**Mobile depalletizing robot**

**Who and why**
- Beverage warehouses build mixed order pallets by hand, and people lift drinks cases all shift.
- We want a robot arm on a battery-driven base. It parks between a full pallet and an order pallet, finds each case itself and moves it across.

**Targets**
- Payload: 26 kg.
- Cases: closed tops from 170 × 350 mm, lifted by the top only.
- Pallets: 1,000 × 1,200 mm, on either side, long side to the base and 100 mm off it. Case tops lie 300 to 1,800 mm above the floor.
- Rate: 300 cases an hour.
- Base: within 1,200 × 1,750 mm. Height on the move: under 2,800 mm.
- Mass: under 950 kg.
- Travel: at least 0.8 m/s, over dips and ramped sills of 15 mm.
- Three hours' picking between charges.

**Must fit**
- Tool interface: ISO 9409-1-80-6-M8.
- Customers' dock charger, met nose-on: 48 V, 60 A. It has two sprung poles with faces 40 mm wide and 20 mm high, centred 184 and 260 mm above the floor. The robot may stop 80 mm off to either side.

**Safety and surroundings**
- Works and travels inside a locked fence. Stop functions to ISO 13849 PL d.
- A stop must not drop the case.
- Indoors, 5 to 40 °C, cardboard dust, concrete floor.

**Volume and supply**
- 60 robots a year.
- We have the usual machine builder's shop and suppliers: welding, sheet metal, machining, grinding, foundries, forging, extrusion, moulding, printing, rubber and foam converters, coating, electronics assembly and catalogue drives.

**Design reasoning**

**Where the shoulder goes**

I start with the pallet, because it sets the arm. The gripper will hang about 340 mm below the last wrist crossing. Case tops from 300 to 1,800 mm therefore put that crossing between about 640 and 2,140 mm, and the middle is 1,390. A cabinet 1,050 mm high with the shoulder 330 mm above its deck gives 1,377 mm, so neither end of the stack is favoured.

With the pallet centred beside the arm, and 24 mm allowed for a bumper on the base, the farthest small case lies 1,539 mm out and 425 mm along. A gripper 208 mm wide at its face has to overhang such a case outward, away from the neighbour, which moves its centre 19 mm farther out. That is 1,615 mm from the arm's vertical axis. The side offsets of the links add up to 250 mm, and the wrist gives 150 mm of reach. That leaves 1,446 mm across and 765 mm up, or 1,636 mm from shoulder to wrist. Links of 915 and 800 mm give 1,715 mm.

A four-axis palletizing arm would keep the gripper level with fewer motors. I choose six axes because the wrist can then turn either way round a case, and the camera can be aimed. I need that for the bottom row beside the cabinet, where the forearm must come down outboard of the case. The forearm runs beside the upper arm, so it can fold back to within 20° of it.

**Gripping a case by its lid**

Separate suction cups need a pattern for each case size. Side clamps need gaps that a packed layer doesn't have. I use one foam pad with 77 cells of 20 × 20 mm. At −255 mbar a cell pulls 378 mm² × 0.0255 N/mm² = 9.6 N. A 170 × 350 mm case covers 55 cells, so 530 N holds 255 N of weight. The pad is wider than such a case, so it must overhang the free side and not the neighbour.

Open cells would waste the vacuum. A 5 mm steel ball in each valve is lifted shut by the draught, and a 1 mm bleed lets it drop again. Only the lower 15 mm is foam right across; behind it a printed nylon core carries the load and ducts each cell to its valve. Core, foam and valve plate form one cartridge, held by twelve screws from above, since foam wears.

The base has no compressed air and cardboard leaks, so I take a side-channel blower and not ejectors. Its hose has a 28 mm bore. The cable tube through the wrist joints has 13 mm, so the hose must run outside, in a 65 mm conduit with four holders. This limits the flange joint to 198° of its 360°. The pad is a rectangle, so 180° still gives it every alignment.

**Six joints from four modules**

Each joint is a strain wave reducer with a crossed roller bearing, a frameless motor, a brake and two encoders. With a fifth lost in the gear, the motors give:

- J1 and J2: 9 N m × 160 × 0.8 = 1,150 N m
- J3: 4.3 × 160 × 0.8 = 550 N m
- J4 and J5: 1.1 × 160 × 0.8 = 140 N m
- J6: 0.65 × 100 × 0.8 = 52 N m

My estimates of the worst gravity torque, with the payload's centre at the pad's face, are 1,175 N m at J2, 545 at J3 and 135 at J4. The centre of a case 146 mm high hangs 73 mm lower, which adds up to 19 N m to each. All three then pass their mean ratings, by a tenth at most, and only with arm and gripper stretched straight out, which no pick from above needs. J2's peak is 2,300 N m, and its brake holds 16 × 160 = 2,560 N m. Larger reducers would thicken the arm for a pose that the controller can bar with a case on. That limit isn't in the model yet, so this stays open.

The housings and link tubes are sand-cast A356. At 60 robots a year a die-casting tool is out of proportion, and milling hollow elbows from solid wastes most of the block. Casting asks for one core each, blended walls of 5 to 10 mm and machined mouths. The forearm is 105 mm across with a 5 mm wall: 564 N m gives 564,000 × 52.5 / (1.97 × 10⁶) = 15 MPa, against some 60 that sand-cast A356-T6 bears in fatigue. The screwed ends are still to be worked out; in the plain tube stiffness governs, and 40 kg at its end bends it about 0.5 mm. Small covers are printed in PA12; the two large ones are cast.

Power and bus run up the arm as four loose cores through the hollow joints. They twist only inside arm and cabinet, behind a grip in each cable tube, so no cable flexes outside except in the hose.

**Standing still while the arm swings**

On its tyres the base would barely hold. The castors swivel, so two drive wheels at about 1,760 N each give at most 2 × 1,760 × 0.5 × 0.4 m = 700 N m about the vertical, against some 680 N m in a swing. I add four screw jacks on 810 × 820 mm. Friction there gives at most 0.5 × 7,950 N × 0.576 m = 2,290 N m. I count on 2,200, against an estimated 1,700 when J1's brake shuts at full speed. Uneven loads on the feet and the arm's side force cut that margin, and have yet to be reckoned in.

Tipping is worst straight ahead, because the arm stands almost over the front feet. Gripper and payload give 40 × 9.81 × 1.86 = 730 N m, and the arm adds a few hundred. About 700 kg of base, balanced near its middle, resists with 2,800 N m. That is at rest: J2's brake can put about 2,560 N m on the base when it shuts, so tipping in such a stop must be calculated before release. The 105 kg battery sits at the rear, opposite the arm.

Six rigid wheels would lift the drive wheels in a dip. Each drive wheel therefore shares a rocker with a rear castor, pivoted 240 mm from the wheel and 355 mm from the castor. The wheel carries about three fifths of that load, whichever way the castor points. Rubber stops allow ±2.6°, enough for 19 mm under the wheel.

**Frame and skin**

The arm stands on a 25 mm deck plate over four 80 mm square posts, which lead its moments straight into a 20 mm chassis plate. The sheet skin carries none of it. Sawn tube and laser-cut plate suit this volume, with only the deck plate faced for the foot. The skin is 1.5 mm steel, and 2 mm on top. A 90 mm slot across each end gives the navigation scanner a view of about 198°.

**Supply and stops**

A 48 V, 200 Ah battery feeds everything. Blower and 24 V converter hang before the drive contactor, so a stop removes drive torque but not vacuum. The release valve vents only when energised. The charging strips are dead until the robot is docked.

**Assembly and service**

Modules are built and run in on the bench, then screwed into their housings. The arm is joined from foot to wrist while its cores are threaded, and the covers close last. Boards and brakes of J2 to J6 are reached behind the covers, and J1's from below, through the deck's hole. A whole module comes out forward once the link it drives is off. The battery draws out to the rear.

**Check against the brief**

- Payload 26 kg: the grip factor is 2.1 at −255 mbar; whether the blower holds that on leaky cardboard is to be tested. J2 to J4 are over their mean ratings in the one pose above, which must be barred; endurance to be tested.
- Finding cases: camera and vision computer are drawn; recognition is to be tested.
- Pallet reach: far corners met for the grip, with 79 mm in hand. At the highest, √(1,715² − 1,446²) − 765 = 157 mm of straight lift remains; how taller cases clear their neighbours needs a path study. The path to the bottom row next to the cabinet is to be tested.
- 300 cases an hour: 12 s each. Two half turns at 100°/s take 3.6 s plus acceleration. To be tested.
- Base: met, 1,048 × 1,548 mm over the safety edges against 1,200 × 1,750.
- Height: met, about 2,500 mm over the hose with the upper arm upright, against 2,800.
- Mass: about 810 kg by estimate, under 950; to be weighed.
- Speed: met, 460°/s on a 250 mm wheel is 1.0 m/s.
- Dips and ramped sills: met by rocker travel, 19 mm against 15. Grip on a ramp is to be tested.
- Three hours: 9.6 kWh allows 3.2 kW on average, and the blower alone can take 1.6. To be tested.
- Tool interface: met by six M8 screws on 80 mm, 50 mm pilot, 8 mm dowel and rim. The arm itself would need a rim of only 97 mm, but a tool that centres on the rim would then have 3 mm of play. The flange is therefore turned to the standard's 100 mm, and the light ring round it has the same bore.
- Dock: met at the poles, which need ±100 mm; the strips are clear to ±105 mm between their end screws, but for a flush screw head in the middle. Lower down, the safety edge stands 6 mm farther out than the strips, so its clearance to the charger's base is to be tested.
- PL d: two-channel parts are chosen; validation to be done.
- Case held in a stop: the vacuum stays on, but how hard the arm may brake before a small 26 kg case slides on the pad is to be tested. After a total loss of power the case comes down as the cells leak, so the fence must stay locked without power too, which the buyer has yet to confirm.
- Heat and dust: filtered fans and a suction filter; to be tested.
- 60 a year: no process needs hard tooling; supply of the 360 reducers is to be agreed with their maker.

Two more weak spots remain. The reducers are housed to order, so their flanges must be agreed before the castings are machined. No control frees an arm brake without torque; a trapped person is released by jogging one axis under power. With the battery or that axis's drive dead, nobody could be freed, so before release the arm needs a way to open any one brake without drive power, and to keep it from sinking on to the person when the freed joint bears weight, as J2, J3 and J4 do. This need is missed, and the model has nothing for it yet. Two things have to be worked out: how 24 V from a separate source reaches one brake's coil past a dead drive board, without a fault opening a second brake, and what carries the arm while that brake is open.

design.py (build123d, millimetres) builds the pieces and their assembly, and ends with product, the parts list, where each made piece names the folder of its shop programs. Its other words: bodies: what moves as one, the first standing still; joins: how the copies of a body hold; joints: a tree, each at 0 in the pose drawn; stops: copies that meet at the end of a range; couples: gears, screws, belts and cables; rolls: how it runs on the floor; cables: drawn only; order: each copy with the way it comes from, and how far; show: about six seconds of the product at work; along: threaded on before the wire is fixed; yearly: how many are made in a year; spec: the ratings, loads, sizes and flows of such a product; drives: what moves each axis; tools: tool points with their payload. Part 1 of 5:

FILE: design.py
"""Mobile depalletizing robot: a six-axis arm with a foam vacuum gripper and a 3D camera on a battery-driven cabinet."""

import math
from collections import defaultdict
from functools import cache
from types import SimpleNamespace as Sizes

from build123d import *


# ---------------------------------------------------------------- fasteners and fits
PITCH = {3: 0.5, 4: 0.7, 5: 0.8, 6: 1, 8: 1.25, 10: 1.5, 12: 1.75, 16: 2}  # ISO 261 coarse
CLEAR = {3: 3.4, 4: 4.5, 5: 5.5, 6: 6.6, 8: 9, 10: 11, 12: 13.5, 16: 17.5}  # ISO 273 medium
HEAD = {3: 5.5, 4: 7, 5: 8.5, 6: 10, 8: 13, 10: 16, 12: 18}  # ISO 4762
SPOT = {3: 6.5, 4: 8, 5: 10, 6: 11, 8: 16, 10: 18, 12: 25}  # counterbores and spot faces
NUT = {4: (7, 3.2, 5), 6: (10, 5.2, 7), 8: (13, 6.8, 9.2), 16: (24, 14.8, 19.6)}  # ISO 10511: across flats, height of the hexagon, and with the nylon ring
WASHER = {8: (15, 1.6), 12: (24, 2.5)}  # hardened and captive: outside, thickness
CORD, CORD_GROOVE, CORD_DEPTH = 2, 3, 1.5  # O-rings, squeezed by a quarter
CSK = 2.24  # ISO 10642 head, in diameters
LEAD_IN = 0.5  # chamfer on bores, spigots and shaft ends
SLIP = 0.03  # off the diameter of a spigot in its H7 bore
PILOT_SLIP = 0.1  # the same, in a milled bore of a casting
BOND = 0.05  # off the diameter of a bonded seat
DOWEL_TRAVEL = 1  # a dowel that only clocks a piece stands in a radial slot, so much longer than itself
EDGE_BREAK = 0.3  # on cut edges that a hand meets

# ---------------------------------------------------------------- axes
ARM_Y, DECK_Z = -405, 1048  # J1 stands on the cabinet's middle plane
SHOULDER_HEIGHT, SHOULDER_OFFSET = 330, 280
UPPER_ARM, ELBOW_OFFSET, FOREARM = 915, 180, 800
WRIST_OFFSET, WRIST_LENGTH, FLANGE_DROP = 150, 150, 135
SWING, LEAN, DROOP, TOOL_TURN = 50, 2.7, 5, 3
JOINT_GAP = 1  # between two housings that turn on each other
PILOT_DEPTH, SPOT_DEPTH, CAST_FILLET = 3, 2, 4
RIM_GAP = 0.2  # a tube's spigot bears, and its rim stands clear
ZERO_PIN, ZERO_NOTCH, ZERO_DEPTH = 4, 2, 5  # an axis is at zero when a gauge pin enters two notches (J2 to J5) or two holes (J1, J6)
LID_GAP, LID_SEAL, RIM_STOCK = 1, 1.5, 2  # a sponge strip closes the seam between a cover and its machined rim, squeezed by a third
LID_LAND = 1  # the least width in which a printed cover's rim ends


# ---------------------------------------------------------------- joint modules
def clip_size(d):
    """Thickness, width and groove depth of the flat-wire snap ring for a shaft or bore."""
    return (1.5, 2.3, 0.5) if d > 32 else (1.2, 1.75, 0.4)


def module(**sizes):
    """A joint module. z = 0 is the seat of the reducer's flange, and the output faces +z. wave: a wave washer's bore, sheet, working height and newtons.
    Bearings and seals are (bore, outside, width); link is the fuse on the board's 48 V outlet.
    power, bus: the cores that end in the board's rear socket; clip: the bore of their clip; bend: of what leaves the cable tube."""
    m = Sizes(**sizes)
    m.race, m.seal = (m.shaft, m.bearing, m.bearing_w), (m.shaft, m.bearing, m.seal_w)
    m.tube, m.spigot = m.steady[0], m.cup - 1  # the wave generator passes the reducer's rear bore
    m.z_wall = -m.back  # the reducer's rear face
    m.z_nose = m.z_wall + m.spigot_h  # front face of the motor housing
    m.z_cam = m.z_nose + 1  # rear face of the wave generator
    m.z_boss = m.front - m.out_t  # floor of the flexspline's cup
    m.z_clip = m.z_nose - m.seal_w - 2  # front face of the front bearing, which locates the shaft both ways
    m.z_front = m.z_clip - m.bearing_w
    m.z_floor = m.z_front - LAND  # floor of the motor housing
    m.z_stack = m.z_floor - 2 - m.winding  # front face of the laminations
    m.z_case = m.z_stack - m.stack - m.winding - 3  # rear face of the motor housing
    m.z_shield = m.z_case - m.bearing_w - LAND
    m.z_rear = m.z_case + m.wave[2]  # front face of the rear bearing, which floats on a wave washer
    m.washer = WASHER.get(m.out_bolt, (0, 0))[1]
    m.z_end = m.z_shield - 1 - m.brake_l - RING_HUB  # rear end of the rotor shaft
    m.z_board = m.z_end - RING_HUB - READER_H - READER_GAP
    m.z_ring = m.z_board - BOARD_T - READER_H - READER_GAP  # face of the output encoder's ring
    m.ring_d = m.shaft + INNER_RING * (m.bearing - m.shaft)  # outside of a bearing's inner ring
    m.land_d = m.ring_d + 1.2  # a shoulder touches the outer ring only
    m.race_r = m.bearing / 2 + 0.01  # H7
    m.hub = m.shaft - 2  # seats of the wave generator and the brake's hub, each with a flat
    m.tie_pcd = (m.case + m.stator) / 2
    m.tie_thread = m.tie_l - (m.z_wall - m.z_shield) + 2
    m.lead_r = m.stator / 2 - 3 - m.lead / 2
    m.brake_pcd = m.brake - 2.4 * m.small
    m.rim_d = m.brake + 1 + m.rim  # middle of the end shield's rim, which carries and cools the drive board
    m.window = m.side_plug + 2
    m.relief = round(m.rim_d * math.sin(math.radians(SWITCH_SPAN / 2 + 5)))  # the gap pad's seat
    m.z_back, m.z_mouth = m.z_board - BOARD_T, m.z_ring - RING_HUB  # rear faces of the board and of the cable tube
    m.clip_r = m.rim_d / 2 - clip_reach(m.clip, m.small)
    m.socket = (m.clip_r, round(3.5 * m.power), m.z_back - PLUG * m.power - 0.5)  # middle of the rear socket's mouths
    return m


def clip_reach(d, bolt):
    """From a cable clip's screw to the middle of its loop."""
    return (d + HEAD[bolt] + 1) / 2 + CLIP_T


def cores(power, bus):
    """Four cores nested in a bundle, as (diameter, u, v): the 48 V pair along u, the two thinner ones along v."""
    nest = math.sqrt((power + bus) ** 2 - power ** 2) / 2
    return [(power, power / 2, 0), (power, -power / 2, 0), (bus, 0, nest), (bus, 0, -nest)]


LAND, BOARD_T, FLAT, LEAD_ANGLE, INNER_RING = 2, 1.6, 0.8, 180, 0.32
RING_HUB, READER_H, READER_GAP, SET_SCREW, TUBE_HEAD, TUBE_PRESS = 5, 2, 1, (3, 4), 2, 0.03
# The board carries the encoders' readers: it lies on bare metal, on two dowels in a hole and a slot. The gap pad of 0.5 is squeezed to GAP_PAD in a relief under the transistors
GAP_PAD, SWITCH_ANGLE, SWITCH_SPAN, BOARD_DOWEL, BOARD_DOWEL_ANGLE = 0.4, -72, 55, (3, 8), -30
# Each core has a keyed plug of its own, PLUG times as thick, which passes the cable tube beside the other cores
PLUG, CLIP_T, BUSH_T, BUSH_LIP, BUSH_DEPTH, GRIP = 1.5, 1.5, 0.8, 1.5, 8, 0.2
CLIPS = {18: 4, 12: 4, 8: 3, 4: 3}  # cable clips: bore and screw
TOOL_WIRE = 2
SHOULDER = module(  # J1 and J2
    name="Shoulder", size=58, ratio=160, rated=1150, peak=2300, tilting=1860, speed=100, motor="2.5 kW, 9 N m, 22 N m peak, 2700 rpm", holds=16, amps=60, link=80,
    flange=214, flange_t=24, pcd=198, count=12, bolt=8, bolt_l=40, clock=6, pilot=180, back=50, front=36, cup=147, cam_l=24,
    out=170, out_t=28, out_pcd=110, out_bolt=12, out_bolt_l=35, web=16, dowel=8, way=70,
    shaft=40, bore=32, bearing=62, bearing_w=12, bearing_no="6908", wave=(52.3, 0.7, 2.8, 120), seal_w=7, inner_seal=(35, 42, 4), spigot_h=10,
    steady=(30, 37, 4), steady_no="6706", tube_wall=2, case=168, stator=150, air_gap=116, rotor_bore=56, stack=25, winding=7, lead=15, core=6.2,  # 10 mm2
    small=4, tie_l=80, brake=118, brake_l=26, brake_bolt_l=35, rim=10, board=164, parts_h=12, side_plug=32, power=9, bus=6, clip=18, bend=33,
    grams=dict(ring=6400, output=4800, cam=1700, stator=1590, rotor=950, brake=1250, disc=110, hub=60, drive=290, bearing=110, steady=7))
ELBOW = module(  # J3
    name="Elbow", size=40, ratio=160, rated=550, peak=840, speed=120, motor="1.4 kW, 4.3 N m, 11 N m peak, 3200 rpm", holds=8, amps=36, link=40,
    flange=142, flange_t=10, pcd=131, count=12, bolt=6, bolt_l=22, clock=5, pilot=119, back=40, front=28, cup=102, cam_l=18,
    out=106, out_t=22, out_pcd=76, out_bolt=8, out_bolt_l=25, web=12, dowel=6, way=50,
    shaft=30, bore=22, bearing=47, bearing_w=9, bearing_no="6906", wave=(39.2, 0.6, 2.2, 90), seal_w=7, inner_seal=(25, 32, 4), spigot_h=9,
    steady=(20, 27, 4), steady_no="6704", tube_wall=1.5, case=118, stator=102, air_gap=76, rotor_bore=42, stack=26, winding=6, lead=11, core=4.6,  # 6 mm2
    small=4, tie_l=70, brake=80, brake_l=16, brake_bolt_l=22, rim=9, board=108, parts_h=10, side_plug=24, power=4.8, bus=4.2, clip=12, bend=17,
    grams=dict(ring=2140, output=1500, cam=600, stator=760, rotor=430, brake=380, disc=45, hub=25, drive=140, bearing=48, steady=5))
WRIST = module(  # J4 and J5
    name="Wrist", size=25, ratio=160, rated=140, peak=225, speed=180, motor="550 W, 1.1 N m, 3.3 N m peak, 4800 rpm", holds=2, amps=15, link=25,
    flange=107, flange_t=8, pcd=96, count=8, bolt=5, bolt_l=18, clock=4, pilot=85, back=28, front=20, cup=64, cam_l=12,
    out=70, out_t=16, out_pcd=52, out_bolt=6, out_bolt_l=16, web=8, dowel=4, way=34,
    shaft=25, bore=17, bearing=37, bearing_w=7, bearing_no="6805", wave=(30.6, 0.4, 1.8, 60), seal_w=5, inner_seal=(20, 26, 4), spigot_h=7,
    steady=(15, 21, 4), steady_no="6702", tube_wall=1, case=84, stator=70, air_gap=51, rotor_bore=34, stack=18, winding=4, lead=6.5, core=2.5,  # 1.5 mm2
    small=3, tie_l=55, brake=57, brake_l=11, brake_bolt_l=16, rim=6, board=76, parts_h=6, side_plug=16, power=3.4, bus=3, clip=8, bend=12.5,
    grams=dict(ring=820, output=480, cam=200, stator=270, rotor=120, brake=130, disc=13, hub=12, drive=58, bearing=22, steady=4))
FLANGE = module(  # J6
    name="Flange", size=20, ratio=100, rated=52, peak=107, speed=180, motor="200 W, 0.65 N m, 2 N m peak, 3000 rpm", holds=1.2, amps=6, link=0,
    flange=90, flange_t=7, pcd=81, count=8, bolt=4, bolt_l=16, clock=4, pilot=72, back=24, front=18, cup=51, cam_l=10,
    out=58, out_t=14, out_pcd=38, out_bolt=5, out_bolt_l=22, web=14, dowel=4, way=16,
    shaft=20, bore=13.5, bearing=32, bearing_w=7, bearing_no="6804", wave=(26.4, 0.4, 1.6, 50), seal_w=5, inner_seal=(16, 22, 3), spigot_h=6,
    steady=(12, 18, 4), steady_no="6701", tube_wall=1, case=71, stator=58, air_gap=43, rotor_bore=29, stack=14, winding=4, lead=4.5, core=1.6,  # 0.5 mm2
    small=3, tie_l=50, brake=51, brake_l=11, brake_bolt_l=16, rim=6, board=69, parts_h=6, side_plug=12, power=3.4, bus=3, clip=8, bend=7.5,
    grams=dict(ring=540, output=310, cam=130, stator=170, rotor=75, brake=105, disc=9, hub=9, drive=47, bearing=18, steady=3))
OUT_COUNT = 8  # screws in a reducer's output


# ---------------------------------------------------------------- ends of the arm's castings
def circle(pcd, count, start=None):
    """Places on a bolt circle; without a start angle they straddle the x axis."""
    start = 180 / count if start is None else start
    return [(pcd / 2 * math.cos(a), pcd / 2 * math.sin(a)) for a in (math.radians(start + 360 * k / count) for k in range(count))]


def seat_end(at, m, sink, turn=0):
    """Takes a module: its flange seats sink below the face, on a ring with a pilot bore, and a dowel clocks it. Heights count from the face."""
    thread = m.bolt_l - m.flange_t + 2
    depth = sink + thread + 1.4 * m.bolt
    rim = [(m.flange / 2 + 1, 0, -LEAD_IN), (m.flange / 2 + 1, -sink)] if sink else []
    return Sizes(at=at, m=m, sink=sink, depth=depth, bore=[*rim, (m.pilot / 2, -sink, -LEAD_IN), (m.pilot / 2, -depth)],
                 bolt=m.bolt, bolts=circle(m.pcd, m.count), top=-sink, thread=thread, turn=turn, dowel=m.clock, dowels=circle(m.pcd, 1, turn), slotted=False, notched=sink > 0)


def driven_end(at, m, sink):
    """Bolts to a module's output: a skirt over the reducer's flange, a pilot recess and a web."""
    floor = m.front - sink - JOINT_GAP
    depth, step = floor + m.web + SPOT_DEPTH, PILOT_DEPTH - floor
    bore = [(m.flange / 2 + 2, 0, -LEAD_IN), (m.flange / 2 + 2, step), (m.out / 2, step, -LEAD_IN), (m.out / 2, -floor), (m.way / 2, -floor), (m.way / 2, -depth)]
    return Sizes(at=at, m=m, floor=floor, depth=depth, bore=bore, bolt=m.out_bolt, bolts=circle(m.out_pcd, OUT_COUNT), top=-floor, thread=0,
                 dowel=m.dowel, dowels=circle(m.out_pcd, 1, 0), slotted=True, notched=sink > 0)


def tube_end(at, f):
    """Bolts to a link's tube, whose spigot it takes."""
    thread = 0 if f.tapped_tube else f.bolt_l - f.tube_t + 2
    bore = [(f.pilot / 2, 0, -LEAD_IN), (f.pilot / 2, -PILOT_DEPTH), (f.way / 2, -PILOT_DEPTH), (f.way / 2, -f.web - SPOT_DEPTH)]
    return Sizes(at=at, depth=f.web + SPOT_DEPTH, bore=bore, bolt=f.bolt, bolts=circle(f.pcd, f.count), top=-PILOT_DEPTH, thread=thread, dowel=f.dowel, dowels=circle(f.pcd, 2, 0),
                 slotted=True, notched=False)


# Piloted flanges inside the tubes. Where the housing is tapped, the screws are driven through the tube's other end.
ROOT_JOINT = Sizes(pilot=160, pcd=132, count=12, bolt=10, bolt_l=35, dowel=8, way=104, web=20, tube_t=22, tapped_tube=True)
ELBOW_JOINT = Sizes(pilot=110, pcd=86, count=8, bolt=10, bolt_l=30, dowel=6, way=60, web=26, tube_t=15, tapped_tube=False)
FOREARM_JOINT = Sizes(pilot=80, pcd=58, count=8, bolt=8, bolt_l=25, dowel=5, way=42, web=22, tube_t=13, tapped_tube=False)
WRIST_JOINT = Sizes(pilot=102, pcd=86, count=8, bolt=6, bolt_l=25, dowel=5, way=72, web=17, tube_t=15, tapped_tube=True)

# ---------------------------------------------------------------- arm: foot, housings, tubes
FOOT_D, FOOT_T, COLUMN_D, FOOT_SEAM, FOOT_SEAT, FOOT_WALL = 350, 14, 240, 130, 190, 9
FOOT_PCD, FOOT_BOLT, FOOT_BOLT_ANGLES, FOOT_DOWEL = 312, 12, [a + b for a in (45, 135, 225, 315) for b in (-7, 7)], 10
FOOT_BOLTS = [circle(FOOT_PCD, 1, a)[0] for a in FOOT_BOLT_ANGLES]
FOOT_DOWELS, FOOT_SPOT = circle(FOOT_PCD, 2, 0), 24
FOOT_END, FOOT_ZERO_Z = seat_end(FOOT_SEAT, SHOULDER, 0), 170
FOOT_ZERO = Plane((-SHOULDER.flange / 2, 0, FOOT_ZERO_Z), z_dir=(-1, 0, 0))  # J1 is at zero with the arm straight ahead
TOOL_ZERO_Z = -70


def lid(axis, bolt, screws, **sizes):
    """A housing's cover. axis: the way it comes off. screws: (u, v, height of the pad), across and along that axis. seat: under a screw's head."""
    sizes = {"radius": 0, "floor": 0, "sink": 0, "wall": 3, "seat": 4, "spot": SPOT[bolt], "pillar": 3 * bolt, "bolt_l": 10, "posts": [0] * len(screws), **sizes}
    bosses = [(u, v, pad + post) for (u, v, pad), post in zip(screws, sizes["posts"])]
    return Sizes(plane=Plane.XY if axis == "z" else Plane.XZ, bolt=bolt, screws=screws, bosses=bosses, **sizes)


def mitre_lid(bolt, pairs, slope, offset, limit):
    """A cast cover over the outer corner of a large housing, parted by the plane y = slope * z - offset. pairs: (x, z, standoff between pad and cover)."""
    return lid("y", bolt, [(s * x, z, offset - slope * z - 3 * bolt) for x, z, _ in pairs for s in (-1, 1)], posts=[post for *_, post in pairs for _ in (-1, 1)],
               slope=slope, offset=offset, limit=limit, wall=5, bolt_l=12, spot=11, pillar=16, sink=SPOT_DEPTH)


# Each housing is an elbow: a body along z, open at -z ("low"), and a barrel along y, open at +y ("side"). zero: radius, height and depth of a gauge pin's hole.
TURRET = Sizes(r=COLUMN_D / 2, barrel=115, wall=8, blend=12, flat_top=True, zero=(COLUMN_D / 2, FOOT_ZERO_Z - SHOULDER_HEIGHT, 12),
               low=driven_end(SHOULDER_HEIGHT - FOOT_SEAM - JOINT_GAP, SHOULDER, FOOT_SEAM - FOOT_SEAT), side=driven_end(139, SHOULDER, 20),
               lid=mitre_lid(5, [(78, 50, 100), (90, 10, 45), (78, -28, 25)], 1, 40, 66))
ROOT = Sizes(r=124, barrel=115, wall=8, blend=10, flat_top=True, low=tube_end(156, ROOT_JOINT), side=seat_end(140, SHOULDER, 20),
             lid=mitre_lid(5, [(94, -31, 25), (99, -6, 45), (90, 31, 100), (75, 64, 150)], 1.15, 20, 86))
CHIN_W, CHIN_H, CHIN_BACK, CHIN_R = 148, 160, 64, 12  # the box on the shoulder cover
ELBOW_SHELL = Sizes(r=81, barrel=78, wall=10, blend=8, collar=(83, 12), low=tube_end(105, ELBOW_JOINT), side=seat_end(105, ELBOW, 12),  # a heavy wall stiffens the wide opening
                    lid=lid("y", 3, [(u, v, 56 if v < -50 else 21) for u, v in circle(136, 8)], radius=82, floor=22))
FORE_ROOT = Sizes(r=78, barrel=60, wall=6, blend=9, neck=(68, 12, 72), low=driven_end(74, ELBOW, 12), side=tube_end(126, FOREARM_JOINT),
                  lid=lid("z", 3, [(u, v, 51) for u, v in circle(90, 4)], radius=53, floor=30))
WRIST_LID = lid("z", 3, [(46, 0, 34), (-46, 0, 34), (0, -46, 34)], radius=52, floor=24)
# The modules of J4 to J6 are clocked so that their sockets lie under the covers
WRIST_1 = Sizes(r=66, barrel=62, wall=5, blend=6, low=tube_end(110, WRIST_JOINT), side=seat_end(75, WRIST, 5, 180), lid=WRIST_LID)
WRIST_2 = Sizes(r=66, barrel=62, wall=5, blend=6, low=driven_end(74, WRIST, 5), side=seat_end(75, WRIST, 5, 180), lid=WRIST_LID)
WRIST_3 = Sizes(r=51, barrel=62, wall=5, blend=0, flare=(44, 56), spigot=(45, 11), zero=(45, TOOL_ZERO_Z, ZERO_DEPTH), low=seat_end(75, FLANGE, 0), side=driven_end(74, WRIST, 5),
                lid=lid("y", 3, [(33, 0, 29), (-33, 0, 29), (0, 33, 29)], radius=39, floor=20))

# Tubes: outlines as (radius, height, corner radius) from the flange nearer the foot.
UPPER_TUBE_L = UPPER_ARM - ROOT.low.at - ELBOW_SHELL.low.at
FORE_TUBE_L = FOREARM - FORE_ROOT.side.at - WRIST_1.low.at
UPPER_R, UPPER_TOP_R, FORE_R = 87, 75, 52.5
UPPER_TUBE = Sizes(length=UPPER_TUBE_L, ends=(ROOT_JOINT, ELBOW_JOINT),
                   outside=[(103, 0), (103, 3), (UPPER_R, 17, 36), (UPPER_R, 135, 900), (UPPER_TOP_R, 580, 900), (UPPER_TOP_R, UPPER_TUBE_L - 14, 24), (81, UPPER_TUBE_L - 3), (81, UPPER_TUBE_L)],
                   inside=[(UPPER_R - 6, 135, 900), (UPPER_TOP_R - 6, 580, 900)])
FORE_TUBE = Sizes(length=FORE_TUBE_L, ends=(FOREARM_JOINT, WRIST_JOINT),
                  outside=[(65, 0), (65, 3), (FORE_R, 15, 26), (FORE_R, FORE_TUBE_L - 15, 26), (64, FORE_TUBE_L - 3), (64, FORE_TUBE_L)],
                  inside=[(FORE_R - 5, FORE_TUBE_L / 2)])

# Tool flange, ISO 9409-1-80-6-M8; heights from the crossing of J5 and J6.
TOOL_D, TOOL_TOP, TOOL_PCD, TOOL_BOLT, TOOL_PILOT, TOOL_PILOT_H, TOOL_DOWEL = 100, -65, 80, 8, 50, 6, 8
TOOL_BOLTS, TOOL_DOWELS = circle(TOOL_PCD, 6), circle(TOOL_PCD, 1, 0)
LIGHT_RING_Z, LIGHT_RING_H, TOOL_SOCKET_Z, TOOL_SOCKET_ANGLE = -95.5, 7, -104, -90
LIGHT_LEAD_Z = -96.5  # the ring's lead enters the flange under it, opposite the socket

# ---------------------------------------------------------------- gripper and camera, heights as above
BRACKET_T, BRACKET_W, BRACKET_PAD, BRACKET_RAMP, BRACKET_RISE, BRACKET_BEND = 5, 70, 88, 61, 21, 8
ADAPTER_T, ADAPTER_D, ADAPTER_PCD, ADAPTER_PILOT, ADAPTER_THREAD = 13, 60, 40, 22, 18
PAD_W, PAD_L, BODY_TOP, BODY_T, BODY_R = 240, 345, -240, 21, 6
CHAMBER_RIM, CHAMBER_H, CHAMBER_R = 18, 7, 12
GASKET_T, GASKET_SEAT, GASKET_LAND, VALVE_PLATE_T, SCREEN_T = 1, 0.8, 3, 8, 1
FOAM_T, FOAM_STRAIGHT, FOAM_TAPER, FOAM_R = 72, 28, 16, 22
# A rigid core in the foam bears the vacuum and leads a duct to each cell; only the face is soft, with webs of half its thickness
FOAM_FACE, CELL, CELL_R = 15, 20, 5
CORE, CORE_R, CORE_WALL, CORE_FLOOR, CORE_HOLE = (195, 305), 9, 2, 2.5, 10
# A steel ball of 0.5 g lifts at 2.6 mbar: 15 l/min, half of what an uncovered cell draws and more than a covered one. A shut seat still bleeds, so that a ball over a carton drops again
VALVE_PITCH, VALVE_BALL, VALVE_POCKET, VALVE_POCKET_H, VALVE_SEAT, VALVE_BLEED, BLEED_OFFSET = 27.5, 5, 6.5, 5, 3, 1, 2.6
VALVES = [(i * VALVE_PITCH, j * VALVE_PITCH) for i in range(-3, 4) for j in range(-5, 6)]  # 9.6 N a cell at -255 mbar
BLEEDS = [(x, y + BLEED_OFFSET) for x, y in VALVES]
# Two sensors read single cells, below their valves: near zero if the cell is open
CELL_TAPS, TAP_BORE = [(VALVE_PITCH, j * VALVE_PITCH - 10) for j in (-5, 2)], 3
CELL_SENSOR, TAP_SLEEVE, TAP_SINK = (22, 10, 11), (8, 10), 2
RIM_BOLTS = [(s * (PAD_W - CHAMBER_RIM) / 2, y) for s in (-1, 1) for y in (-150, -50, 50, 150)] + [(x, s * (PAD_L - CHAMBER_RIM) / 2) for s in (-1, 1) for x in (-45, 45)]
INLET_AT, INLET_W, INLET_H, INLET_AXIS, INLET_BORE, INLET_BOLT_PITCH = (-22, -120), 52, 48, 24, 28, 42
HOSE_END_AT, HOSE_END_PCD, HOSE_END_TURN, TOOL_HOSE_D, TOOL_HOSE_BEND, CUFF = (76, -120), 60, 50, 34, 38, 10
SUCTION_OFFSET, WIRE_OFFSET, WIRE_D = 10, (-16, -13), 5.5  # off the hose's middle
CAMERA_WAY_OFFSET, CAMERA_WAY_D = (-18.5, -14.5), 21  # an M12 plug of 15 passes beside the other lead, and a split grommet closes the hole
RAIL_X, RAIL_L, RAIL_W, RAIL_H, RAIL_BOLTS = -40, 112, 80, 40, [(-56, -20), (-96, 20)]
CAMERA_L, CAMERA_T, CAMERA_H, CAMERA_TOP = 460, 52, 106, -150
MOUNT_T, MOUNT_W, MOUNT_H, CAMERA_BOLTS = 8, 150, 80, [(y, z) for y in (-60, 60) for z in (-10, 44)]
GUSSET_T, GUSSET_L, GUSSET_H, GUSSET_TOE, BRACE_W, BRACE_H, BRACE_RISE = 2, 48, 42, 12, 20, 30, 23
TAIL_L, CLIP_W = 14, 9
CARTON = (156, 330, 146)

# ---------------------------------------------------------------- hose and its holders
HOSE_D, HOLDER_D, HOLDER_W, HOLDER_RISE, HOLDER_EAR = 65, 96, 32, 78, 46
SADDLE_W, SADDLE_T, BAND_W, BAND_T = 34, 4, 22, 0.8
BAND_SLOT, BAND_PITCH, BAND_SLOTTED = (3, 11), 8, (200, 100)  # the worm runs in these slots: from which angle, and over how many degrees
UPPER_BANDS, FORE_BANDS = (265, 767), (203, 577)  # from the shoulder and from the elbow
SLEEVE_D, SLEEVE_L = 92, 26
HOSE_PORT, HOSE_PORT_RISE, HOSE_PORT_TURN, PORT_THREAD, PORT_BORE, PORT_BEND = (85, -135), 68, -40, 63, 55, 44

# ---------------------------------------------------------------- cabinet
WIDTH, LENGTH, HEIGHT, CORNER, SKIRT, SKIN, TOP_T = 1000, 1500, 1050, 80, 45, 1.5, 2
SEAM, SEAM_GAP, RETURN = 570, 2, 34  # shells meet side panels at y = +-SEAM
RECESS_Z, RECESS_H, RECESS_Y = 320, 90, 638
EDGE_Z, EDGE_H, EDGE_T = 88, 24, 24  # safety edge
VENT_Y, VENT_Z, VENT_SLOT, VENT_PITCH, VENT_COUNT = 246, (371, 656), (46, 5), (62, 13.5), (4, 13)
VENTS = [(s * VENT_Y, z) for s in (-1, 1) for z in VENT_Z]
LATCH_Y, LATCH_Z, LATCH_SIZE, LATCH_CUT, LATCH_STUDS = 188, 846, (92, 56), (64, 40), 78
PANEL_BOLT_Y, PANEL_BOLT_Z, RAIL_BOLT_Y = 558, (60, 395, 715, 1036), 194
PANEL_BOLTS = [(s * PANEL_BOLT_Y, z) for s in (-1, 1) for z in PANEL_BOLT_Z] + [(s * RAIL_BOLT_Y, z) for s in (-1, 1) for z in PANEL_BOLT_Z[::3]]
SHELL_BOLT_Z, SHELL_BOLT_IN = (130, 450, 680, 960), 21.5
BLOCK_W, BLOCK_H, BLOCK_T, BLOCK_Z, BLOCK_BEVEL, BLOCK_BOLT_X = 350, 168, 16, 222, 10, 107
STRIP_L, STRIP_W, STRIP_T, STRIP_Z, STRIP_SINK, STRIP_BOLT_X, STUD_HOLE = 268, 33, 6, 38, 4, 111, 30
GROOVE_L, GROOVE_W, GROOVE_Z = 300, 4, 8
SCANNER_Y, SCANNER_W, SCANNER_H, STAND_W, STAND_H, STAND_FOOT, STAND_L = 716, 52, 36, 64, 32, 16, 52
LAMP_X, LAMP_Y, LAMP_D, LAMP_H, LAMP_THREAD = 440, 702, 45, 9, 16
READER_X, READER_SIZE, FLOOR_LIGHT = 370, (66, 20, 9), (760, 12, 8)
STOP_AT, PENDANT_AT, ISOLATOR_AT, ANTENNA_AT, ANTENNA_H = (340, 690), (200, 380), (-330, 690), (-215, 690), 120
ISOLATOR_DEPTH, ISOLATOR_STUDS, EARTH_STUD = 60, [(-16, 0), (16, 0)], (-660, 62)
SERVICE_AT = (-400, 440)  # socket for a portable charger

# ---------------------------------------------------------------- chassis
FLOOR_Z, FLOOR_T, PLATE_T, PLATE_R = 200, 20, 12, 60
BAR, BAR_WALL, BAR_R = 40, 4, 6  # square tube of the frame
FRAME_X, POST_Y = WIDTH / 2 - SKIN - BAR / 2, SEAM - BAR / 2
INNER_X, FLOOR_TOP = FRAME_X - BAR / 2, FLOOR_Z + FLOOR_T
SILL_Z, SHELF_Z = SKIRT + 3, 550
BEAM_X, BEAM_H, BEAM_L = 300, 80, 1380
TOWER, TOWER_X, TOWER_Y = 80, 200, 165
DECK_T, DECK_W, DECK_L, DECK_HOLE, DECK_SEAT = 25, 500, 430, 200, 1
DECK_PLATE_W = DECK_W - 16  # clear of the welds
DECK_BOLTS = [(s * 105, t * 195) for s in (-1, 1) for t in (-1, 1)] + [(s * 220, t * 80) for s in (-1, 1) for t in (-1, 1)]
TIE_Y, TOP_CROSS_Y, SHELF_CROSS_Y = (-POST_Y, -250), (100, POST_Y), (20, 510)
TOP_BOLT_Y, CROSS_BOLT_X = (-470, -160, 160, 470), 250
TOP_BOLTS = [(s * FRAME_X, y) for s in (-1, 1) for y in TOP_BOLT_Y] + [(s * CROSS_BOLT_X, y) for s in (-1, 1) for y in TOP_CROSS_Y]
BACKING_W, BACKING_H, BACKING_T = 260, 40, 12  # let into the chassis plate; carries the push of the charger

# ---------------------------------------------------------------- running gear
TRACK, WHEEL_D, WHEEL_W, WHEEL_PCD, WHEEL_WEB = 800, 250, 70, 63, 12
ROCKER_X, ROCKER_T, ROCKER_R, PIVOT_Y, PIVOT_D, BUSH_D, BUSH_WALL, BUSH_L = 340, 22, 60, 240, 20, 23, 1.5, 20
GEAR_PILOT, GEAR_PCD, GEAR_FLANGE, GEAR_FLANGE_T, GEAR_OUT = 90, 118, 110, 10, 55
LUG_T, LUG_W, LUG_GAP, HUB_X, HUB_D, HUB_L, CUT_PLAY = 12, 70, 96, 370, 45, 92, 0.4
STOP_X, STOP_ARM, STOP_D, STOP_H, STOP_STUD = (ROCKER_X, 368), 385, 20, 15, 15  # rubber stops before and behind the pivot
CASTOR_X, CASTOR_Y, CASTOR_D, CASTOR_W, CASTOR_H, CASTOR_TRAIL, CASTOR_TOP, CASTOR_HOLES = 355, 595, 125, 50, 155, 40, (100, 85), (80, 60)
CASTOR_SEAT = (100, 90)  # block or pad that a castor is screwed to
WHEEL_SLOT, CABLE_SLOT, CABLE_SLOT_Y, REAR_RISER = (90, 230), (300, 60), -330, (100, 610)
JACK_SPAN, JACK_D, JACK_TOP, JACK_FLANGE, JACK_FLANGE_T, JACK_HOLES = (810, 820), 68, 400, (80, 130), 12, (56, 106)  # parking jacks
RAM_D, RAM_TOP, RAM_COLLAR, JACK_FOOT, JACK_STROKE = 40, 180, (48, 10), (60, 12), (-25, 45)  # the stroke counts from a level floor

# ---------------------------------------------------------------- supply, vacuum and controls
BATTERY, BATTERY_Y, BATTERY_BOLTS = (480, 500, 280), 335, [(s * 255, t * 200) for s in (-1, 1) for t in (-1, 1)]
BLOWER_D, BLOWER_PORT, BLOWER_FEET, BUFFER_H, BUFFER_STUD, AIR_THREAD = 240, 85, 186, 20, 20, 48
BLOWER_AT = (HOSE_PORT[0], HOSE_PORT[1] + BLOWER_PORT)
BLOWER_H, RISER_H, CHECK_H, FILTER_H, VALVE_H = 96, 240, 70, 170, 70
SPIGOT_L, SPIGOT_BORE, BARB, BARB_L, CUFF_SOCKET = 30, 24, 0.6, 8, 30  # the hose tails at both ends of the suction line, and its cuff on the valve's
OUTLET, = circle(2 * BLOWER_PORT, 1, 200)
EXHAUST_AT, EXHAUST_HOLE = (BLOWER_AT[0] + OUTLET[0], BLOWER_AT[1] + OUTLET[1]), 70
SHELF_T, SHELF_W, SHELF_FROM, SHELF_TO, SHELF_WING, SHELF_BEND = 4, 890, -20, 530, 210, 4
FAN, FAN_T, GUARD_T, FAN_HOLES, FAN_Y = 120, 38, 2, 105, (VENT_Y - 62, VENT_Y + 62)
DUCT, DUCT_WALL, DUCT_L, MAT_T = (244, 172), 12, 55, 10  # inside of the foam collar between a wing and its vents
TRAY_X, TRAY_W, TRAY_TOP, TRAY_FROM, TRAY_TO, TRAY_FOOT, TRAY_TOE = -70, 80, 700, CABLE_SLOT_Y + CABLE_SLOT[1] / 2, 450, 36, 9
SHELF_BOLTS = [(s * CROSS_BOLT_X, y) for s in (-1, 1) for y in SHELF_CROSS_Y]
EAR, EAR_T, SOCKET_H = 14, 2, 10
# Units on the shelf: size, middle, sockets, grams, finish, what is bought
UNITS = {
    "Arm controller": ((260, 170, 90), (-255, 412), 4, 5200, "dark grey paint", "six-axis robot controller, EtherCAT master, 24 V 60 W"),
    "Vision computer": ((220, 170, 75), (100, 420), 3, 4300, "black anodised", "fanless industrial computer with GPU, 24 V 150 W"),
    "Navigation controller": ((140, 110, 45), (320, 440), 8, 900, "black anodised", "mobile robot navigation controller with IMU, battery monitor input and analogue output, 24 V 15 W"),
    "Safety controller": ((130, 70, 70), (-290, 275), 13, 450, "yellow plastic", "two-channel safety controller PL d with delayed outputs and a relay contact, 24 V 6 W, 2 A outputs"),
    "Safety radio": ((50, 70, 40), (-160, 275), 3, 250, "yellow plastic", "two-channel safety radio PL d, 24 V 2 W, for the gate lock and the stop button of a fence"),
    "Network switch": ((110, 70, 35), (60, 275), 7, 400, "dark grey paint", "industrial Ethernet switch with wireless client, 24 V 10 W"),
    "Converter": ((170, 80, 45), (260, 282), 4, 1100, "aluminium", "DC-DC converter 48 V to 24 V 750 W, outlets fused 20, 7.5 and 3 A"),
    "Terminal strip": ((150, 30, 35), (305, 352), 24, 280, "grey plastic", "two-tier terminal strip 24 V 20 A, 24 poles in five bridged groups"),
    "Wheel drive": ((130, 80, 40), (-290, 180), 7, 800, "blue anodised", "two-axis servo drive 48 V 2 x 30 A, 60 A peak, 24 V logic, with STO and brake outputs"),
    "Jack driver": ((140, 34, 50), (-330, -2), 7, 400, "dark grey paint", "four-channel DC motor controller 48 V 4 x 8 A with current limit, CAN and a two-channel feet-down output"),
    "Brake chopper": ((110, 70, 55), (-345, 70), 1, 1200, "aluminium", "brake chopper with resistor, 58 V, 300 W, 5 kW peak"),
    "Distribution block": ((170, 60, 45), (100, 165), 8, 900, "grey plastic", "two-pole distribution block 48 V 200 A with a fuse in each branch"),
    "Drive contactor": ((110, 60, 70), (-195, 90), 5, 800, "black plastic", "two-pole, two-channel DC safety contactor 48 V 200 A with precharge, 24 V coil"),
    "Drive fuses": ((180, 50, 40), (110, 62), 10, 750, "black plastic", "two-pole fuse block 80 V DC with fuses of 63, 125, 80, 40 and 30 A"),
    "Main fuse": ((90, 36, 36), (110, 111), 4, 260, "black plastic", "battery fuse holder 80 V DC with a 200 A main fuse and two 80 A charging fuses on one stud"),
    "Charge contactor": ((70, 60, 70), (290, 85), 3, 450, "black plastic", "DC contactor 48 V 100 A, 24 V coil"),
}
IO_BOARD, IO_AT, IO_HOLES, IO_POST = (140, 70), (295, 185), (130, 60), 10
IO_PORTS = {"supply": (-46, -23), "computers": (-22, -26), "sensors": (0, -26), "signals": (36, -26),
            **{name: (23 * k, 27) for k, name in enumerate(("valve", "blue lamps", "green lamps", "fans", "charge coil"), -2)}}


# ================================================================ sketch helpers
def trace(points, closed=True):
    """Lines and arcs through points (u, v) or (u, v, corner), as (start, end, centre or None). corner: a radius, or a chamfer if negative."""
    stops = []
    for k, (u, v, *corner) in enumerate(points):
        p = Vector(u, v)
        if not corner or not corner[0] or (not closed and k in (0, len(points) - 1)):
            stops.append((p, p, None))
            continue
        a, b = ((Vector(*points[j % len(points)][:2]) - p).normalized() for j in (k - 1, k + 1))
        half = math.radians(a.get_angle(b)) / 2
        run = corner[0] / math.tan(half) if corner[0] > 0 else -corner[0]
        stops.append((p + a * run, p + b * run, p + (a + b).normalized() * (corner[0] / math.sin(half)) if corner[0] > 0 else None))
    steps = []
    for stop, after in zip(stops, stops[1:] + [stops[0] if closed else None]):
        steps += [stop] + ([(stop[1], after[0], None)] if after else [])
    return [step for step in steps if (step[1] - step[0]).length > 1e-6]


def outline(points, plane=Plane.XY):
    """The face inside trace(points), on a plane."""
    edges = [Edge.make_three_point_arc(a, c + ((a + b) / 2 - c).normalized() * (a - c).length, b) if c else Edge.make_line(a, b) for a, b, c in trace(points)]
    return plane.from_local_coords(Face(Wire(edges)))


def spin(points, plane=Plane.XY, mode=Mode.ADD):
    """Revolves the section (radius, height, corner) about the plane's z axis, in the part being built."""
    revolve(outline(points, Plane(plane.origin, plane.x_dir, -plane.y_dir)), Axis(plane.origin, plane.z_dir), mode=mode)


def rod(d, z0, z1, places=((0, 0),), plane=Plane.XY, mode=Mode.ADD):
    """Round bars along the plane's z axis, in the part being built."""
    with Locations(*[plane.location * Pos(u, v, (z0 + z1) / 2) for u, v in places]):
        Cylinder(d / 2, abs(z1 - z0), mode=mode)


def drill(d, z0, z1, places=((0, 0),), plane=Plane.XY):
    rod(d, z0, z1, places, plane, Mode.SUBTRACT)


def countersink(bolt, z, places, plane=Plane.XY):
    """Seats for ISO 10642 heads in a face at height z."""
    with Locations(*[plane.location * Pos(u, v, z - CSK * bolt / 4) for u, v in places]):
        Cone(0, CSK * bolt / 2, CSK * bolt / 2, mode=Mode.SUBTRACT)


def slab(w, l, z0, z1, places=((0, 0),), r=0, plane=Plane.XY, mode=Mode.ADD):
    """Blocks w by l with upright corners of radius r, in the part being built."""
    faces = [outline([(u + s * w / 2, v + t * l / 2, r) for s, t in ((-1, -1), (1, -1), (1, 1), (-1, 1))], plane.offset(min(z0, z1))) for u, v in places]
    extrude(faces, abs(z1 - z0), dir=plane.z_dir, mode=mode)


def break_edges(faces):
    """Breaks the outlines and slots of flat faces, in the part being built; round holes are only deburred."""
    chamfer([edge for face in faces for wire in face.wires() if len(wire.edges()) > 1 for edge in wire.edges()], EDGE_BREAK)


def grid(w, l, at=(0, 0)):
    """The four corners of a hole pattern."""
    return [(at[0] + s * w / 2, at[1] + t * l / 2) for s, t in ((-1, -1), (1, -1), (1, 1), (-1, 1))]


def dowel_hole(d):
    """Depth of the hole for half of a dowel 2.5 d long."""
    return 1.25 * d + 0.5


def slot_outline(d, at):
    """A clocking dowel's slot, anticlockwise from the middle of a flank. It lies along the radius, where it takes up the scatter of the centre distance."""
    along, r, end = Vector(*at).normalized(), (d + SLIP) / 2, (d + DOWEL_TRAVEL) / 2
    return [(at[0] + x * along.X - y * along.Y, at[1] + x * along.Y + y * along.X, r * bool(x)) for x, y in ((0, r), (-end, r), (-end, -r), (end, -r), (end, r))]


def dowel_slots(d, z0, z1, places, plane=Plane.XY):
    extrude([outline(slot_outline(d, at), plane.offset(min(z0, z1))) for at in places], abs(z1 - z0), dir=plane.z_dir, mode=Mode.SUBTRACT)


# ================================================================ arm: castings and covers
def low_plane(h):
    return Plane((0, 0, -h.low.at), (1, 0, 0), (0, 0, -1))


def side_plane(h):
    return Plane((0, h.side.at, 0), (1, 0, 0), (0, 1, 0))


BARREL = Plane((0, 0, 0), (1, 0, 0), (0, 1, 0))


def body_section(h, wall):
    """Half section of a housing's body, or of the room in it."""
    r, end = h.r - wall, -h.low.at
    top = [(r, h.barrel + 2 * h.blend), (0, h.barrel + 2 * h.blend)] if hasattr(h, "flat_top") else [(r, r, r), (0, r)]
    if wall:
        return [(0, end + h.low.depth), (r, end + h.low.depth, CAST_FILLET), *top]
    if hasattr(h, "collar"):
        collar, wide = h.collar
        return [(0, end), (collar, end), (collar, end + wide - 5, 8), (r, end + wide, 4), *top]
    if hasattr(h, "spigot"):
        spigot, long = h.spigot
        return [(0, end), (spigot, end), (spigot, end + long), (r, end + long + 1), *top]
    return [(0, end), (r, end), *top]


def barrel_section(h, wall):
    """Half section of a housing's barrel, or of the room in it."""
    r, end, corner = h.barrel - wall - bool(wall and hasattr(h, "flat_top")), h.side.at - h.side.depth * bool(wall), CAST_FILLET * bool(wall)
    if hasattr(h, "neck"):
        collar, wide, root = h.neck
        rim = [(r, end, corner)] if wall else [(r, end - wide - 10, 10), (collar, end - wide + 4, 5), (collar, end)]
        return [(0, 0), (root - wall, 0), (root - wall, 30, 60), *rim, (0, end)]
    if hasattr(h, "flare"):
        root, start = h.flare
        rim = [(r - (r + wall - root) * (start - end) / (start - 10), end, corner)] if wall else [(r, start, 20), (r, end)]
        return [(0, 0), (root - wall, 0), (root - wall, 10), *rim, (0, end)]
    return [(0, 0), (r, 0), (r, end, corner), (0, end)]


def housing_form(h, wall=0):
    """The outside of a housing with its cover, or with a wall, the room behind it."""
    domed = not hasattr(h, "flat_top")
    with BuildPart() as form:
        spin(body_section(h, wall))
        spin(barrel_section(h, wall), BARREL.rotated((0, 90, 0)))
        if not wall and h.blend:
            crease = [e for e in form.edges() if all(
                abs(math.hypot(p.X, p.Y, max(p.Z, 0) * domed) - h.r) < 0.01 and p.Y > 10 and p.Z > 1 - h.low.at and math.hypot(p.X, p.Z) < h.r for p in (e @ 0, e @ 0.5, e @ 1))]
            fillet(crease, h.blend)
        if not domed:  # the barrel's round runs on over the whole body
            r, far = h.barrel - (wall or 0.1), h.side.at + 1
            ridge = math.sqrt(r * r - (0.94 * r) ** 2)
            lean = (far - 0.94 * r) * 0.94 * r / ridge
            with BuildSketch(Plane.XZ):
                with BuildLine():
                    ThreePointArc((0.94 * r, ridge), (0, r), (-0.94 * r, ridge))
                    Polyline((-0.94 * r, ridge), (-far, ridge - lean), (-far, -h.low.at), (far, -h.low.at), (far, ridge - lean), (0.94 * r, ridge))
                make_face()
            extrude(amount=far, both=True, mode=Mode.INTERSECT)
    return form.part


def lid_edge(h, gap=0):
    """Two planes part a large housing from its cover: their trace as three points (y, z), moved into the cover by the gap. A round cover has none."""
    c, far = h.lid, 2 * h.r
    if h is ELBOW_SHELL:  # takes the dome's whole width, and is mitred to the body below it
        y, drop = -c.floor - gap, 1 - math.sqrt(2) * gap
        return [(-far, -far - drop), (y, y - drop), (y, far)]
    if c.radius:
        return None
    offset = c.offset + gap * math.hypot(1, c.slope)
    if h is TURRET:  # ends above the web of J1
        z = gap - c.limit
        return [(-far, z), (c.slope * z - offset, z), (c.slope * far - offset, far)]
    y = c.limit - gap  # ends behind the seat of J2
    return [(-far, (offset - far) / c.slope), (y, (y + offset) / c.slope), (y, far)]


def lid_region(h, gap=0):
    """The part of a housing's form that its cover takes."""
    c, far = h.lid, 2 * h.r
    with BuildPart() as region:
        if lid_edge(h):
            extrude(outline([*lid_edge(h, gap), (-far, far)], Plane.YZ), far, both=True)
        else:
            rod(2 * (c.radius - gap), c.floor, far, plane=c.plane)
    return region.part


def lid_lugs(h, above):
    """Lugs that tie the cover screws' threads to the wall: up to their tops, or on through the wall above."""
    c = h.lid
    with BuildPart() as lugs:
        for u, v, pad in c.screws:
            turn = math.degrees(math.atan2(v, u)) if c.radius else 90 - math.copysign(90, u)
            reach = 40 if c.radius else 50
            with BuildSketch(c.plane.offset(pad - 2 * c.bolt - 2)):
                with Locations(Pos(u, v) * Rot(0, 0, turn) * Pos(reach / 2, 0)):
                    SlotCenterToCenter(reach, 2 * c.bolt + 3)
            extrude(amount=2 * c.bolt + 2 + RIM_STOCK + above)
    return lugs.part

def housing_room(h):
    """The cored room between the two webs."""
    far = 4 * h.r
    with BuildPart() as room:
        add(housing_form(h, h.wall))
        with Locations((0, h.side.at - h.side.depth, h.low.depth - h.low.at)):
            Box(far, far, far, align=(Align.CENTER, Align.MAX, Align.MIN), mode=Mode.INTERSECT)
        add(lid_lugs(h, 30 if h.lid.radius else 0), mode=Mode.SUBTRACT)
    return room.part


def lid_opening(h):
    """The opening as it is cast, with stock on its rim."""
    with BuildPart() as opening:
        add(lid_region(h, RIM_STOCK))
        if not lid_edge(h):
            add(lid_lugs(h, 0), mode=Mode.SUBTRACT)
    return opening.part


def lid_seat(h, gap=0):
    """What is milled out for the cover: down to its two planes, or a bore down to its screws' pads."""
    c = h.lid
    with BuildPart() as seat:
        if lid_edge(h):
            add(lid_region(h, gap))
        else:
            rod(2 * (c.radius - gap), c.screws[0][2], 2 * h.r, plane=c.plane)
    return seat.part


def machine_end(e, plane):
    """Bores, screw holes and dowel holes of one end, in the part being built."""
    spin([(0, 1), (e.bore[0][0] + 1, 1), (e.bore[0][0] + 1, 0), *e.bore, (0, e.bore[-1][1])], plane, Mode.SUBTRACT)
    if e.thread:
        drill(e.bolt, e.top, e.top - e.thread, e.bolts, plane)
    else:
        drill(CLEAR[e.bolt], e.top, -e.depth, e.bolts, plane)
        drill(SPOT[e.bolt], SPOT_DEPTH - e.depth, -e.depth - 30, e.bolts, plane)
    if e.dowels:
        (dowel_slots if e.slotted else drill)(e.dowel, e.top, e.top - dowel_hole(e.dowel) if e.thread else -e.depth, e.dowels, plane)
    if e.notched:
        slab(1.5 * e.m.flange, ZERO_PIN, 0, -ZERO_NOTCH, plane=plane, mode=Mode.SUBTRACT)


def zero_plane(h):
    return Plane((0, -h.zero[0], h.zero[1]), z_dir=(0, -1, 0))


def housing(h):
    c = h.lid
    with BuildPart() as part:
        add(housing_form(h))
        add(housing_room(h), mode=Mode.SUBTRACT)
        add(lid_opening(h), mode=Mode.SUBTRACT)
        add(lid_seat(h), mode=Mode.SUBTRACT)
        machine_end(h.low, low_plane(h))
        machine_end(h.side, side_plane(h))
        for u, v, pad in c.screws:
            drill(c.pillar + 1, pad, pad + 2 * h.r, [(u, v)], c.plane)
            drill(c.bolt, pad, pad - 2 * c.bolt - 2, [(u, v)], c.plane)
        if hasattr(h, "zero"):
            drill(ZERO_PIN, 1, -h.zero[2], plane=zero_plane(h))
    return part.part


def chin(wall):
    """The box under the shoulder, with the curve of the cover's face."""
    with BuildPart() as box:
        rod(2 * (ROOT.r - wall), 60, CHIN_H - wall)
        slab(CHIN_W - 2 * wall, CHIN_BACK + 150 - wall, 50, CHIN_H, [(0, (CHIN_BACK - 150 - wall) / 2)], mode=Mode.INTERSECT)
        fillet(box.edges().filter_by(lambda e: (e @ 0.5).Z > 61), CHIN_R - wall)
    return box.part


def cover_form(h, wall=0):
    with BuildPart() as form:
        add(housing_form(h, wall))
        if h is ROOT:
            add(chin(wall))
    return form.part


def cover_pillars(h):
    c = h.lid
    with BuildPart() as pillars:
        for u, v, pad in c.bosses:
            rod(c.pillar, pad - c.sink, 2 * h.r, [(u, v)], c.plane)
    return pillars.part


def cover(h):
    c, pillars = h.lid, cover_pillars(h)
    with BuildPart() as room:
        add(cover_form(h, c.wall))
        if c is WRIST_LID:  # the barrel's room runs out through the rim
            rod(2 * (h.barrel - c.wall), 0, h.side.at, plane=BARREL.rotated((0, 90, 0)))
        add(pillars, mode=Mode.SUBTRACT)
    with BuildPart() as keep:
        add(lid_seat(h, LID_GAP))
        if not lid_edge(h):  # a land under the round rim
            drill(2 * c.radius, 0, math.sqrt((h.r - c.wall) ** 2 - (c.radius - LID_GAP - LID_LAND) ** 2), plane=c.plane)
        if c.radius:
            add(pillars)
    with BuildPart() as part:
        add(cover_form(h))
        add(keep.part, mode=Mode.INTERSECT)
        add(room.part, mode=Mode.SUBTRACT)
        if h is ELBOW_SHELL:  # a land on the tip of the mitre
            mitre = part.faces().filter_by(Plane((0, 0, 0), z_dir=(0, 1, -1)))[0]
            chamfer(mitre.edges().filter_by(lambda e: math.hypot((e @ 0.5).X, (e @ 0.5).Y) > h.r - 0.01), math.sqrt(2) * LID_LAND, LID_LAND, reference=mitre)
        for u, v, pad in c.bosses:
            drill(CLEAR[c.bolt], pad, 2 * h.r, [(u, v)], c.plane)
            drill(c.spot, pad + c.seat, 2 * h.r, [(u, v)], c.plane)
            if c.sink:  # faced for the standoff
                drill(c.spot + 2, pad, pad - 20, [(u, v)], c.plane)
    return part.part


def cover_seal(h):
    """The sponge strip on a cover's edge, before it is squeezed."""
    c, form = h.lid, cover_form(h)
    with BuildPart() as seal:
        add(form)
        add(lid_seat(h, LID_GAP - LID_SEAL), mode=Mode.INTERSECT)
        add(lid_region(h, LID_GAP), mode=Mode.SUBTRACT)
        add(cover_form(h, c.wall) if lid_edge(h) else form.moved(Pos(c.plane.z_dir * -(c.wall + 1))), mode=Mode.SUBTRACT)
    return seal.part


FOOT_OUTSIDE = [(FOOT_D / 2, 0), (FOOT_D / 2, FOOT_T, 3), (COLUMN_D / 2 + 14, FOOT_T + 3, 22), (COLUMN_D / 2, 75, 200), (COLUMN_D / 2, FOOT_SEAM),
                (SHOULDER.flange / 2, FOOT_SEAM), (SHOULDER.flange / 2, FOOT_SEAT, -LEAD_IN)]
FOOT_INSIDE = [(SHOULDER.pilot / 2, FOOT_SEAT - FOOT_END.depth), (SHOULDER.flange / 2 - FOOT_WALL, FOOT_SEAT - FOOT_END.depth - 8, 10),
               (SHOULDER.flange / 2 - FOOT_WALL, FOOT_SEAM - 10, 10), (COLUMN_D / 2 - FOOT_WALL, FOOT_SEAM - 24, 10), (COLUMN_D / 2 - FOOT_WALL, 70, 100), (COLUMN_D / 2 + 6, 0)]
FOOT_TOP = Plane.XY.offset(FOOT_SEAT)


def make_foot():
    with BuildPart() as foot:
        spin([*FOOT_OUTSIDE, (SHOULDER.pilot / 2, FOOT_SEAT), *FOOT_INSIDE])
        machine_end(FOOT_END, FOOT_TOP)
        drill(CLEAR[FOOT_BOLT], 0, FOOT_T, FOOT_BOLTS)
        drill(FOOT_SPOT, FOOT_T, 60, FOOT_BOLTS)
        drill(FOOT_DOWEL, 0, 30, FOOT_DOWELS[:1])
        dowel_slots(FOOT_DOWEL, 0, 30, FOOT_DOWELS[1:])
        drill(ZERO_PIN, 1, -ZERO_DEPTH, plane=FOOT_ZERO)
    return foot.part


def make_turret():
    return housing(TURRET)


def make_turret_cover():
    return cover(TURRET)


def make_shoulder_housing():
    return housing(ROOT)


def make_shoulder_cover():
    return cover(ROOT)


def make_elbow_housing():
    return housing(ELBOW_SHELL)


def make_elbow_cover():
    return cover(ELBOW_SHELL)


def make_forearm_root():
    return housing(FORE_ROOT)


def make_forearm_cover():
    return cover(FORE_ROOT)


def make_wrist_1_housing():
    return housing(WRIST_1)


def make_wrist_2_housing():
    return housing(WRIST_2)


def make_wrist_cover():
    return cover(WRIST_2)


def make_wrist_3_housing():
    return housing(WRIST_3)


def make_wrist_3_cover():
    return cover(WRIST_3)


def tube_planes(t):
    """The faces of a tube's two spigots, looking outward."""
    return Plane((0, 0, -PILOT_DEPTH), (1, 0, 0), (0, 0, -1)), Plane.XY.offset(t.length + PILOT_DEPTH)


def tube_room(t):
    """Section of the cored room between a tube's flanges."""
    a, b = t.ends
    z0, z1 = a.tube_t - PILOT_DEPTH + SPOT_DEPTH * (not a.tapped_tube), t.length + PILOT_DEPTH - b.tube_t - SPOT_DEPTH * (not b.tapped_tube)
    return [(a.way / 2, z0), (t.inside[0][0], z0, 4), *(t.inside if len(t.inside) > 1 else []), (t.inside[-1][0], z1, 4), (b.way / 2, z1)]


def link_tube(t):
    a, b = t.ends
    top = t.length + PILOT_DEPTH
    with BuildPart() as tube:
        spin([(a.way / 2, -PILOT_DEPTH), ((a.pilot - PILOT_SLIP) / 2, -PILOT_DEPTH, -LEAD_IN), ((a.pilot - PILOT_SLIP) / 2, RIM_GAP),
              *[(p[0], min(max(p[1], RIM_GAP), t.length - RIM_GAP), *p[2:]) for p in t.outside],
              ((b.pilot - PILOT_SLIP) / 2, t.length - RIM_GAP), ((b.pilot - PILOT_SLIP) / 2, top, -LEAD_IN), (b.way / 2, top), *tube_room(t)[::-1]])
        for f, plane in zip(t.ends, tube_planes(t)):
            drill(f.bolt if f.tapped_tube else CLEAR[f.bolt], 0, -f.tube_t - SPOT_DEPTH * (not f.tapped_tube), circle(f.pcd, f.count), plane)
            drill(f.dowel, 0, -dowel_hole(f.dowel), circle(f.pcd, 2, 0), plane)
            if not f.tapped_tube:  # faced from behind for the screws' heads
                drill(f.pcd + HEAD[f.bolt] + 2, -f.tube_t, -f.tube_t - SPOT_DEPTH, plane=plane)
    return tube.part


def make_upper_arm_tube():
    return link_tube(UPPER_TUBE)


def make_forearm_tube():
    return link_tube(FORE_TUBE)


TOOL_FLOOR = -WRIST_3.low.at - FLANGE.front  # the face of J6's output
TOOL_OUTSIDE = [(TOOL_D / 2, TOOL_TOP, -LEAD_IN), (TOOL_D / 2, -FLANGE_DROP, -1)]
TOOL_CUP = [(FLANGE.flange / 2 + 1, TOOL_TOP, -LEAD_IN), (FLANGE.flange / 2 + 1, TOOL_FLOOR + PILOT_DEPTH), (FLANGE.out / 2, TOOL_FLOOR + PILOT_DEPTH, -LEAD_IN),
            (FLANGE.out / 2, TOOL_FLOOR), (FLANGE.way / 2, TOOL_FLOOR)]
TOOL_FACE = [(TOOL_PILOT / 2, -FLANGE_DROP, -LEAD_IN), (TOOL_PILOT / 2, TOOL_PILOT_H - FLANGE_DROP), (FLANGE.way / 2, TOOL_PILOT_H - FLANGE_DROP)]
TOOL_THREAD, SOCKET_THREAD, TOOL_LEAD = 14, 10, 4.5
TOOL_SOCKET = Plane(Rot(0, 0, TOOL_SOCKET_ANGLE) * Pos(TOOL_D / 2, 0, TOOL_SOCKET_Z) * Rot(0, 90, 0))
LIGHT_LEAD = Plane(Rot(0, 0, TOOL_SOCKET_ANGLE + 180) * Pos(TOOL_D / 2, 0, LIGHT_LEAD_Z) * Rot(0, 90, 0))
TOOL_ZERO = Plane((-TOOL_D / 2, 0, TOOL_ZERO_Z), z_dir=(-1, 0, 0))


def make_tool_flange():
    m = FLANGE
    with BuildPart() as flange:
        spin([*TOOL_OUTSIDE, *TOOL_FACE, *TOOL_CUP[::-1]])
        drill(CLEAR[m.out_bolt], TOOL_FLOOR, -FLANGE_DROP, circle(m.out_pcd, OUT_COUNT))
        drill(SPOT[m.out_bolt], TOOL_FLOOR - m.web, -FLANGE_DROP, circle(m.out_pcd, OUT_COUNT))
        drill(m.dowel, TOOL_FLOOR, TOOL_FLOOR - dowel_hole(m.dowel), circle(m.out_pcd, 1, 0))
        drill(TOOL_BOLT, -FLANGE_DROP, TOOL_THREAD - FLANGE_DROP, TOOL_BOLTS)
        drill(TOOL_DOWEL, -FLANGE_DROP, dowel_hole(TOOL_DOWEL) - FLANGE_DROP, TOOL_DOWELS)
        drill(8, 0, -SOCKET_THREAD, plane=TOOL_SOCKET)  # M8 tool socket
        for plane in (TOOL_SOCKET, LIGHT_LEAD):
            drill(TOOL_LEAD, 0, -TOOL_D / 2, plane=plane)
        drill(ZERO_PIN, 1, -ZERO_DEPTH, plane=TOOL_ZERO)
    return flange.part


def make_light_ring():
    with BuildPart() as ring:
        spin([(TOOL_D / 2, -LIGHT_RING_H / 2), (TOOL_D / 2 + 2.5, -LIGHT_RING_H / 2, 2), (TOOL_D / 2 + 2.5, LIGHT_RING_H / 2, 2), (TOOL_D / 2, LIGHT_RING_H / 2)])
    return ring.part


def make_tool_socket():
    with BuildPart() as socket:
        rod(8, 0, -7)
        rod(10, 0, 4)
        drill(6.5, 4, 0)
    return socket.part


# ================================================================ joint modules
def clip_groove(d, z, inside=False):
    """The groove of a snap ring that bears on something below z: diameter of its floor, from, to."""
    t, _, depth = clip_size(d)
    return d + (2 if inside else -2) * depth, z, z + t + 0.1


def groove(floor, z0, z1, d):
    """Cuts a groove from the diameter d to its floor, in the part being built."""
    lip = d / 2 + math.copysign(0.5, d - floor)
    spin([(floor / 2, z0), (lip, z0), (lip, z1), (floor / 2, z1)], mode=Mode.SUBTRACT)


def snap_ring(d, inside=False):
    t, width, _ = clip_size(d)
    floor = clip_groove(d, 0, inside)[0]
    with BuildPart() as clip:
        rod(floor + 2 * width * (not inside), 0, t)
        drill(floor - 2 * width * inside, 0, t)
        slab(d, 0.25 * d if inside else 2, 0, t, [(d / 2, 0)], mode=Mode.SUBTRACT)
    return clip.part


def case_section(m):
    """Outside and inside of a motor housing, each from front to rear."""
    spigot, stator = (m.spigot - SLIP) / 2, (m.stator + BOND) / 2
    return ([(spigot, m.z_nose, -LEAD_IN), (spigot, m.z_wall), (m.case / 2, m.z_wall, -LEAD_IN), (m.case / 2, m.z_case, -LEAD_IN)],
            [(m.race_r, m.z_nose, -LEAD_IN), (m.race_r, m.z_front), (m.land_d / 2, m.z_front), (m.land_d / 2, m.z_floor),
             (m.stator / 2 - 1.5, m.z_floor), (m.stator / 2 - 1.5, m.z_stack), (stator, m.z_stack), (stator, m.z_case, -LEAD_IN)])


def spigot_groove(m):
    return m.spigot - 2 * CORD_DEPTH, m.z_wall + 1, m.z_wall + 1 + CORD_GROOVE
